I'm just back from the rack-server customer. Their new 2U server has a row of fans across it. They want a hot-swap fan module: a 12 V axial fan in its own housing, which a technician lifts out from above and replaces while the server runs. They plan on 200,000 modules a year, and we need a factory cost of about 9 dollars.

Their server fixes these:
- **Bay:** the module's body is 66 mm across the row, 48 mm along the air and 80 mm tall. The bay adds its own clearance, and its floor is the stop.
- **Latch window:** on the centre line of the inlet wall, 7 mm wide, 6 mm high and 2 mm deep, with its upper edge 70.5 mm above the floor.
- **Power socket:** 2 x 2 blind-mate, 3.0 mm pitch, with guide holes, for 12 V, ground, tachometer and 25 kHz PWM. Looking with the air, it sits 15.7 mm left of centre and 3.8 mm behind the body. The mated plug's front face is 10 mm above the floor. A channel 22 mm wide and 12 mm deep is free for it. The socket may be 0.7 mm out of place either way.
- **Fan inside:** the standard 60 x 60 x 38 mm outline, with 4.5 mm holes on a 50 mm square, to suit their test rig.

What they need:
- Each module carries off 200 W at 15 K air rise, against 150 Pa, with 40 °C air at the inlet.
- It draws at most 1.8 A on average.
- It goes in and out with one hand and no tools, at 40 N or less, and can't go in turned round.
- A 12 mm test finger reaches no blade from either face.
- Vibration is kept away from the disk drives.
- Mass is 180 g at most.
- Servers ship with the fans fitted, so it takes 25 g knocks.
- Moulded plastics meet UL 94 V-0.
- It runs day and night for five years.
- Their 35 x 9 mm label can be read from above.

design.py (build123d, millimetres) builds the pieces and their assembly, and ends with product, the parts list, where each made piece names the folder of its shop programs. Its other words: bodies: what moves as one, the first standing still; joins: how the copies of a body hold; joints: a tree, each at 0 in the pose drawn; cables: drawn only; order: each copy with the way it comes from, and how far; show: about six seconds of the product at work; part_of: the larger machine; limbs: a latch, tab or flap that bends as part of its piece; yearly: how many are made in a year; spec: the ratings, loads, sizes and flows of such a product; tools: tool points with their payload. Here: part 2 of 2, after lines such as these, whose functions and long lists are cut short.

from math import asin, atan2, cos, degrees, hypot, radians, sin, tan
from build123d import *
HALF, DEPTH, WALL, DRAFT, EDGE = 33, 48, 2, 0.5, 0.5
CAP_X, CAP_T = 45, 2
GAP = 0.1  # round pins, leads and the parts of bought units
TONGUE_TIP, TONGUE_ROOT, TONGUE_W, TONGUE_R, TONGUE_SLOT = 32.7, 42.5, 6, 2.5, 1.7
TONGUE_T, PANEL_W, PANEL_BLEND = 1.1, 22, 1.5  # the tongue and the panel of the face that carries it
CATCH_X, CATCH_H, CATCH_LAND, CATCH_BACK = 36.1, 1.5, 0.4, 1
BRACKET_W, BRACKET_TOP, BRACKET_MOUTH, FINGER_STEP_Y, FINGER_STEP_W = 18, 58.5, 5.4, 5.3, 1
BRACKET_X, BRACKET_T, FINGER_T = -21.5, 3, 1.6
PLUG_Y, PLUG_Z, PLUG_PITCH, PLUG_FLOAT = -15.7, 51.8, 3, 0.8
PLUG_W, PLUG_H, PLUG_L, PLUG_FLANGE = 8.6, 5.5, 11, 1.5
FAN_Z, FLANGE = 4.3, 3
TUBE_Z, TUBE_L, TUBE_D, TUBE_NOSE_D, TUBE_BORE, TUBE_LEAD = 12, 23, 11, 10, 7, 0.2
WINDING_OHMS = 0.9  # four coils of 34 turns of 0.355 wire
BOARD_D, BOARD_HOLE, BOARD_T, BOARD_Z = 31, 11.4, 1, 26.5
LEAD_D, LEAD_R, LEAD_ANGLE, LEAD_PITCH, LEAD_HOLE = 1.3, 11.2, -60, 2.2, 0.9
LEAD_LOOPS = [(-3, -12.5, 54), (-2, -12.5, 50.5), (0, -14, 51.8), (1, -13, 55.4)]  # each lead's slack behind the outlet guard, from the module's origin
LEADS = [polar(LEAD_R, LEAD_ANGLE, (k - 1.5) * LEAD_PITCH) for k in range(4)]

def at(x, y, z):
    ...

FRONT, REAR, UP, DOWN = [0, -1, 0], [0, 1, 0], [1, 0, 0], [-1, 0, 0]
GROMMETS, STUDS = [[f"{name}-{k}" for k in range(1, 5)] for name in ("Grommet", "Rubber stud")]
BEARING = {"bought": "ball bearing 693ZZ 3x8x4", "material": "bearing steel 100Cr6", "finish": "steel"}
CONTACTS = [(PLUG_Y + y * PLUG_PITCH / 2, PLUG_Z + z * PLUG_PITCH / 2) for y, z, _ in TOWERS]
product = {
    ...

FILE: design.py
    "pieces": {
        "Carrier": {"folder": "carrier", "material": "PC-ABS V0", "finish": "#d8261a plastic"},
        "Cover": {"folder": "cover", "material": "PC-ABS V0", "finish": "black plastic"},
        "Fan frame": {"folder": "fan_frame", "material": "PBT-GF30 V0", "finish": "black plastic"},
        "Impeller": {"folder": "impeller", "material": "PBT-GF30 V0", "finish": "black plastic"},
        "Grommet": {"folder": "grommet", "material": "silicone", "finish": "black rubber"},
        "Rubber stud": {"folder": "rubber_stud", "material": "silicone", "finish": "black rubber"},
        "Bearing tube": {"folder": "bearing_tube", "material": "brass C360", "finish": "brass"},
        "Rotor cup": {"folder": "rotor_cup", "material": "steel DC01", "finish": "zinc steel"},
        "Shaft": {"folder": "shaft", "material": "stainless steel 420", "finish": "stainless steel"},
        "Preload spring": {"folder": "preload_spring", "material": "spring steel", "finish": "steel"},
        "Driver board": {"folder": "driver_board", "material": "FR4", "finish": "green plastic"},
        "Cap label": {"folder": "cap_label", "material": "PET", "finish": "white plastic"},
        "Hub label": {"folder": "hub_label", "material": "PET", "finish": "white plastic"},
        "Stator": {"bought": f"fan motor stator, wound, single phase, uneven air gap by flats on the shoes, {WINDING_OHMS} ohm, for fan 60 x 38 12 V 18 W 12000 rpm 55 CFM 400 Pa",
                   "material": "silicon steel", "finish": "copper", "grams": 32},
        "Magnet ring": {"bought": "bonded ferrite magnet ring 30.3 x 27 x 14, 4 poles", "material": "ferrite", "finish": "dark grey plastic", "grams": 8},
        "Bearing inner ring": BEARING,
        "Bearing outer ring": BEARING,
        "Circlip": {"bought": "circlip DIN 471 3 x 0.4", "material": "spring steel", "finish": "blackened steel"},
        "Plug": {"bought": f"blind-mate plug 2 x 2, 3.0 pitch, 5 A, keyed guide pins, ground first, mates at 16 N, crimped contacts, panel ears, float {PLUG_FLOAT}",
                 "material": "PA6 V0", "finish": "black plastic", "grams": 2},
    },
    "bodies": {"frame": ["Carrier-1"],
               "rotor": ["Impeller-1", "Rotor cup-1", "Magnet ring-1", "Shaft-1", "Preload spring-1", "Bearing inner ring-1", "Bearing inner ring-2", "Circlip-1"]},
    "joins": [["Cover-1", "Carrier-1", "snap"], ["Plug-1", "Cover-1", "snap"], ["Cap label-1", "Cover-1", "glue"],
              *[[g, "Fan frame-1", "snap"] for g in GROMMETS], *[[g, "Carrier-1", "press"] for g in GROMMETS],
              *[[stud, other, "press"] for stud in STUDS for other in ("Fan frame-1", "Cover-1")],
              ["Fan frame-1", "Bearing tube-1", "overmould"], ["Stator-1", "Bearing tube-1", "glue"],
              ["Driver board-1", "Stator-1", "solder"], ["Hub label-1", "Fan frame-1", "glue"],
              ["Impeller-1", "Rotor cup-1", "overmould"], ["Impeller-1", "Shaft-1", "overmould"],
              *[[f"Bearing outer ring-{k}", "Bearing tube-1", "glue"] for k in (1, 2)],
              ["Magnet ring-1", "Rotor cup-1", "glue"], ["Circlip-1", "Shaft-1", "snap"]],
    "joints": [{"name": "spin", "type": "hinge", "on": "frame", "moves": "rotor", "at": at(0, 0, FAN_Z + TUBE_Z), "axis": FRONT}],
    "limbs": [{"name": "latch", "of": "Carrier-1", "at": at(TONGUE_ROOT, 0, TONGUE_T / 2), "axis": [0, 0, -1],
               "box": [[TONGUE_TIP - GAP, -TONGUE_W / 2 - GAP, -WALL], [TONGUE_ROOT, TONGUE_W / 2 + GAP, WALL]],
               "range": [0, round(degrees(atan2(CATCH_H, TONGUE_ROOT - CATCH_X)), 1)]}],
    # Soldered through the board, pinched in the motor seat's slot and crimped in the plug; drawn round all the way
    "cables": [{"d": LEAD_D, "finish": f"{colour} plastic",
                "through": [["frame", at(x, y, FAN_Z + BOARD_Z + BOARD_T), REAR], ["frame", at(x, y, DEPTH), REAR],
                            ["frame", at(*loop), [-1, 0, 0.6]], ["frame", at(BRACKET_X + PLUG_L, *contact), DOWN]]}
               for colour, (x, y), loop, contact in zip(("green", "white", "black", "red"), LEADS, LEAD_LOOPS, CONTACTS)],
    "order": [
        {"group": "rotor", "steps": [
            {"put": ["Rotor cup-1", "Shaft-1"]},
            {"put": ["Impeller-1"], "from": FRONT, "travel": 40},  # moulded over them, not pushed on
            {"put": ["Magnet ring-1"], "from": REAR, "travel": 30}]},  # then magnetised, and balanced with putty on its two ends
        {"group": "motor", "steps": [
            {"put": ["Stator-1"]},
            {"put": ["Driver board-1"], "from": REAR, "travel": 10}]},
        {"group": "fan", "steps": [
            {"put": ["Bearing tube-1"]},
            {"put": ["Fan frame-1"], "from": REAR, "travel": 40},  # moulded over the tube, not pushed on
            {"put": ["@motor"], "from": FRONT, "travel": 35},
            {"put": ["Bearing inner ring-1", "Bearing outer ring-1"], "from": FRONT, "travel": 20},
            {"put": ["Bearing inner ring-2", "Bearing outer ring-2"], "from": REAR, "travel": 10},
            {"put": ["Preload spring-1"], "from": FRONT, "travel": 15},
            {"put": ["@rotor"], "from": FRONT, "travel": 40},
            {"put": ["Circlip-1"], "from": REAR, "travel": 8},
            {"put": ["Hub label-1"], "from": REAR, "travel": 5},
            {"put": GROMMETS, "from": FRONT, "travel": 10},
            {"put": STUDS, "from": REAR, "travel": 10}]},
        {"put": ["Carrier-1"]},
        {"put": ["@fan"], "from": REAR, "travel": 55},
        {"put": ["Cover-1"], "from": REAR, "travel": 55},  # the leads go through its guard first
        {"put": ["Plug-1"], "from": DOWN, "travel": 25},  # the housing alone; the leads' contacts click in afterwards
        {"put": ["Cap label-1"], "from": UP, "travel": 5}],
    "show": [{"move": {"latch": 13}, "seconds": 0.6}, {"move": {"latch": 0}, "seconds": 0.4},
             {"move": {"spin": 2160}, "seconds": 5, "steady": True}],
    "spec": {"size": [HALF + CAP_X + CAP_T, CATCH_H + BRACKET_TOP, 2 * HALF], "grams": 155, "volts": 12, "watts": 18,
             # This standard face lies inside, on the carrier's pegs; bay and socket are the server maker's own
             "mates": [["Fan frame-1", "fan 60"]], "floats": {"Plug-1": PLUG_FLOAT},
             "swap": {"pull": UP, "grip": "Cover-1", "release": "latch", "tools": False},  # no finger works the latch: the pull cams it in
             "loads": [{"on": "Cover-1", "newtons": 40, "way": UP}],
             "air": {"in": FRONT, "watts": 200, "rise": 15}},
}
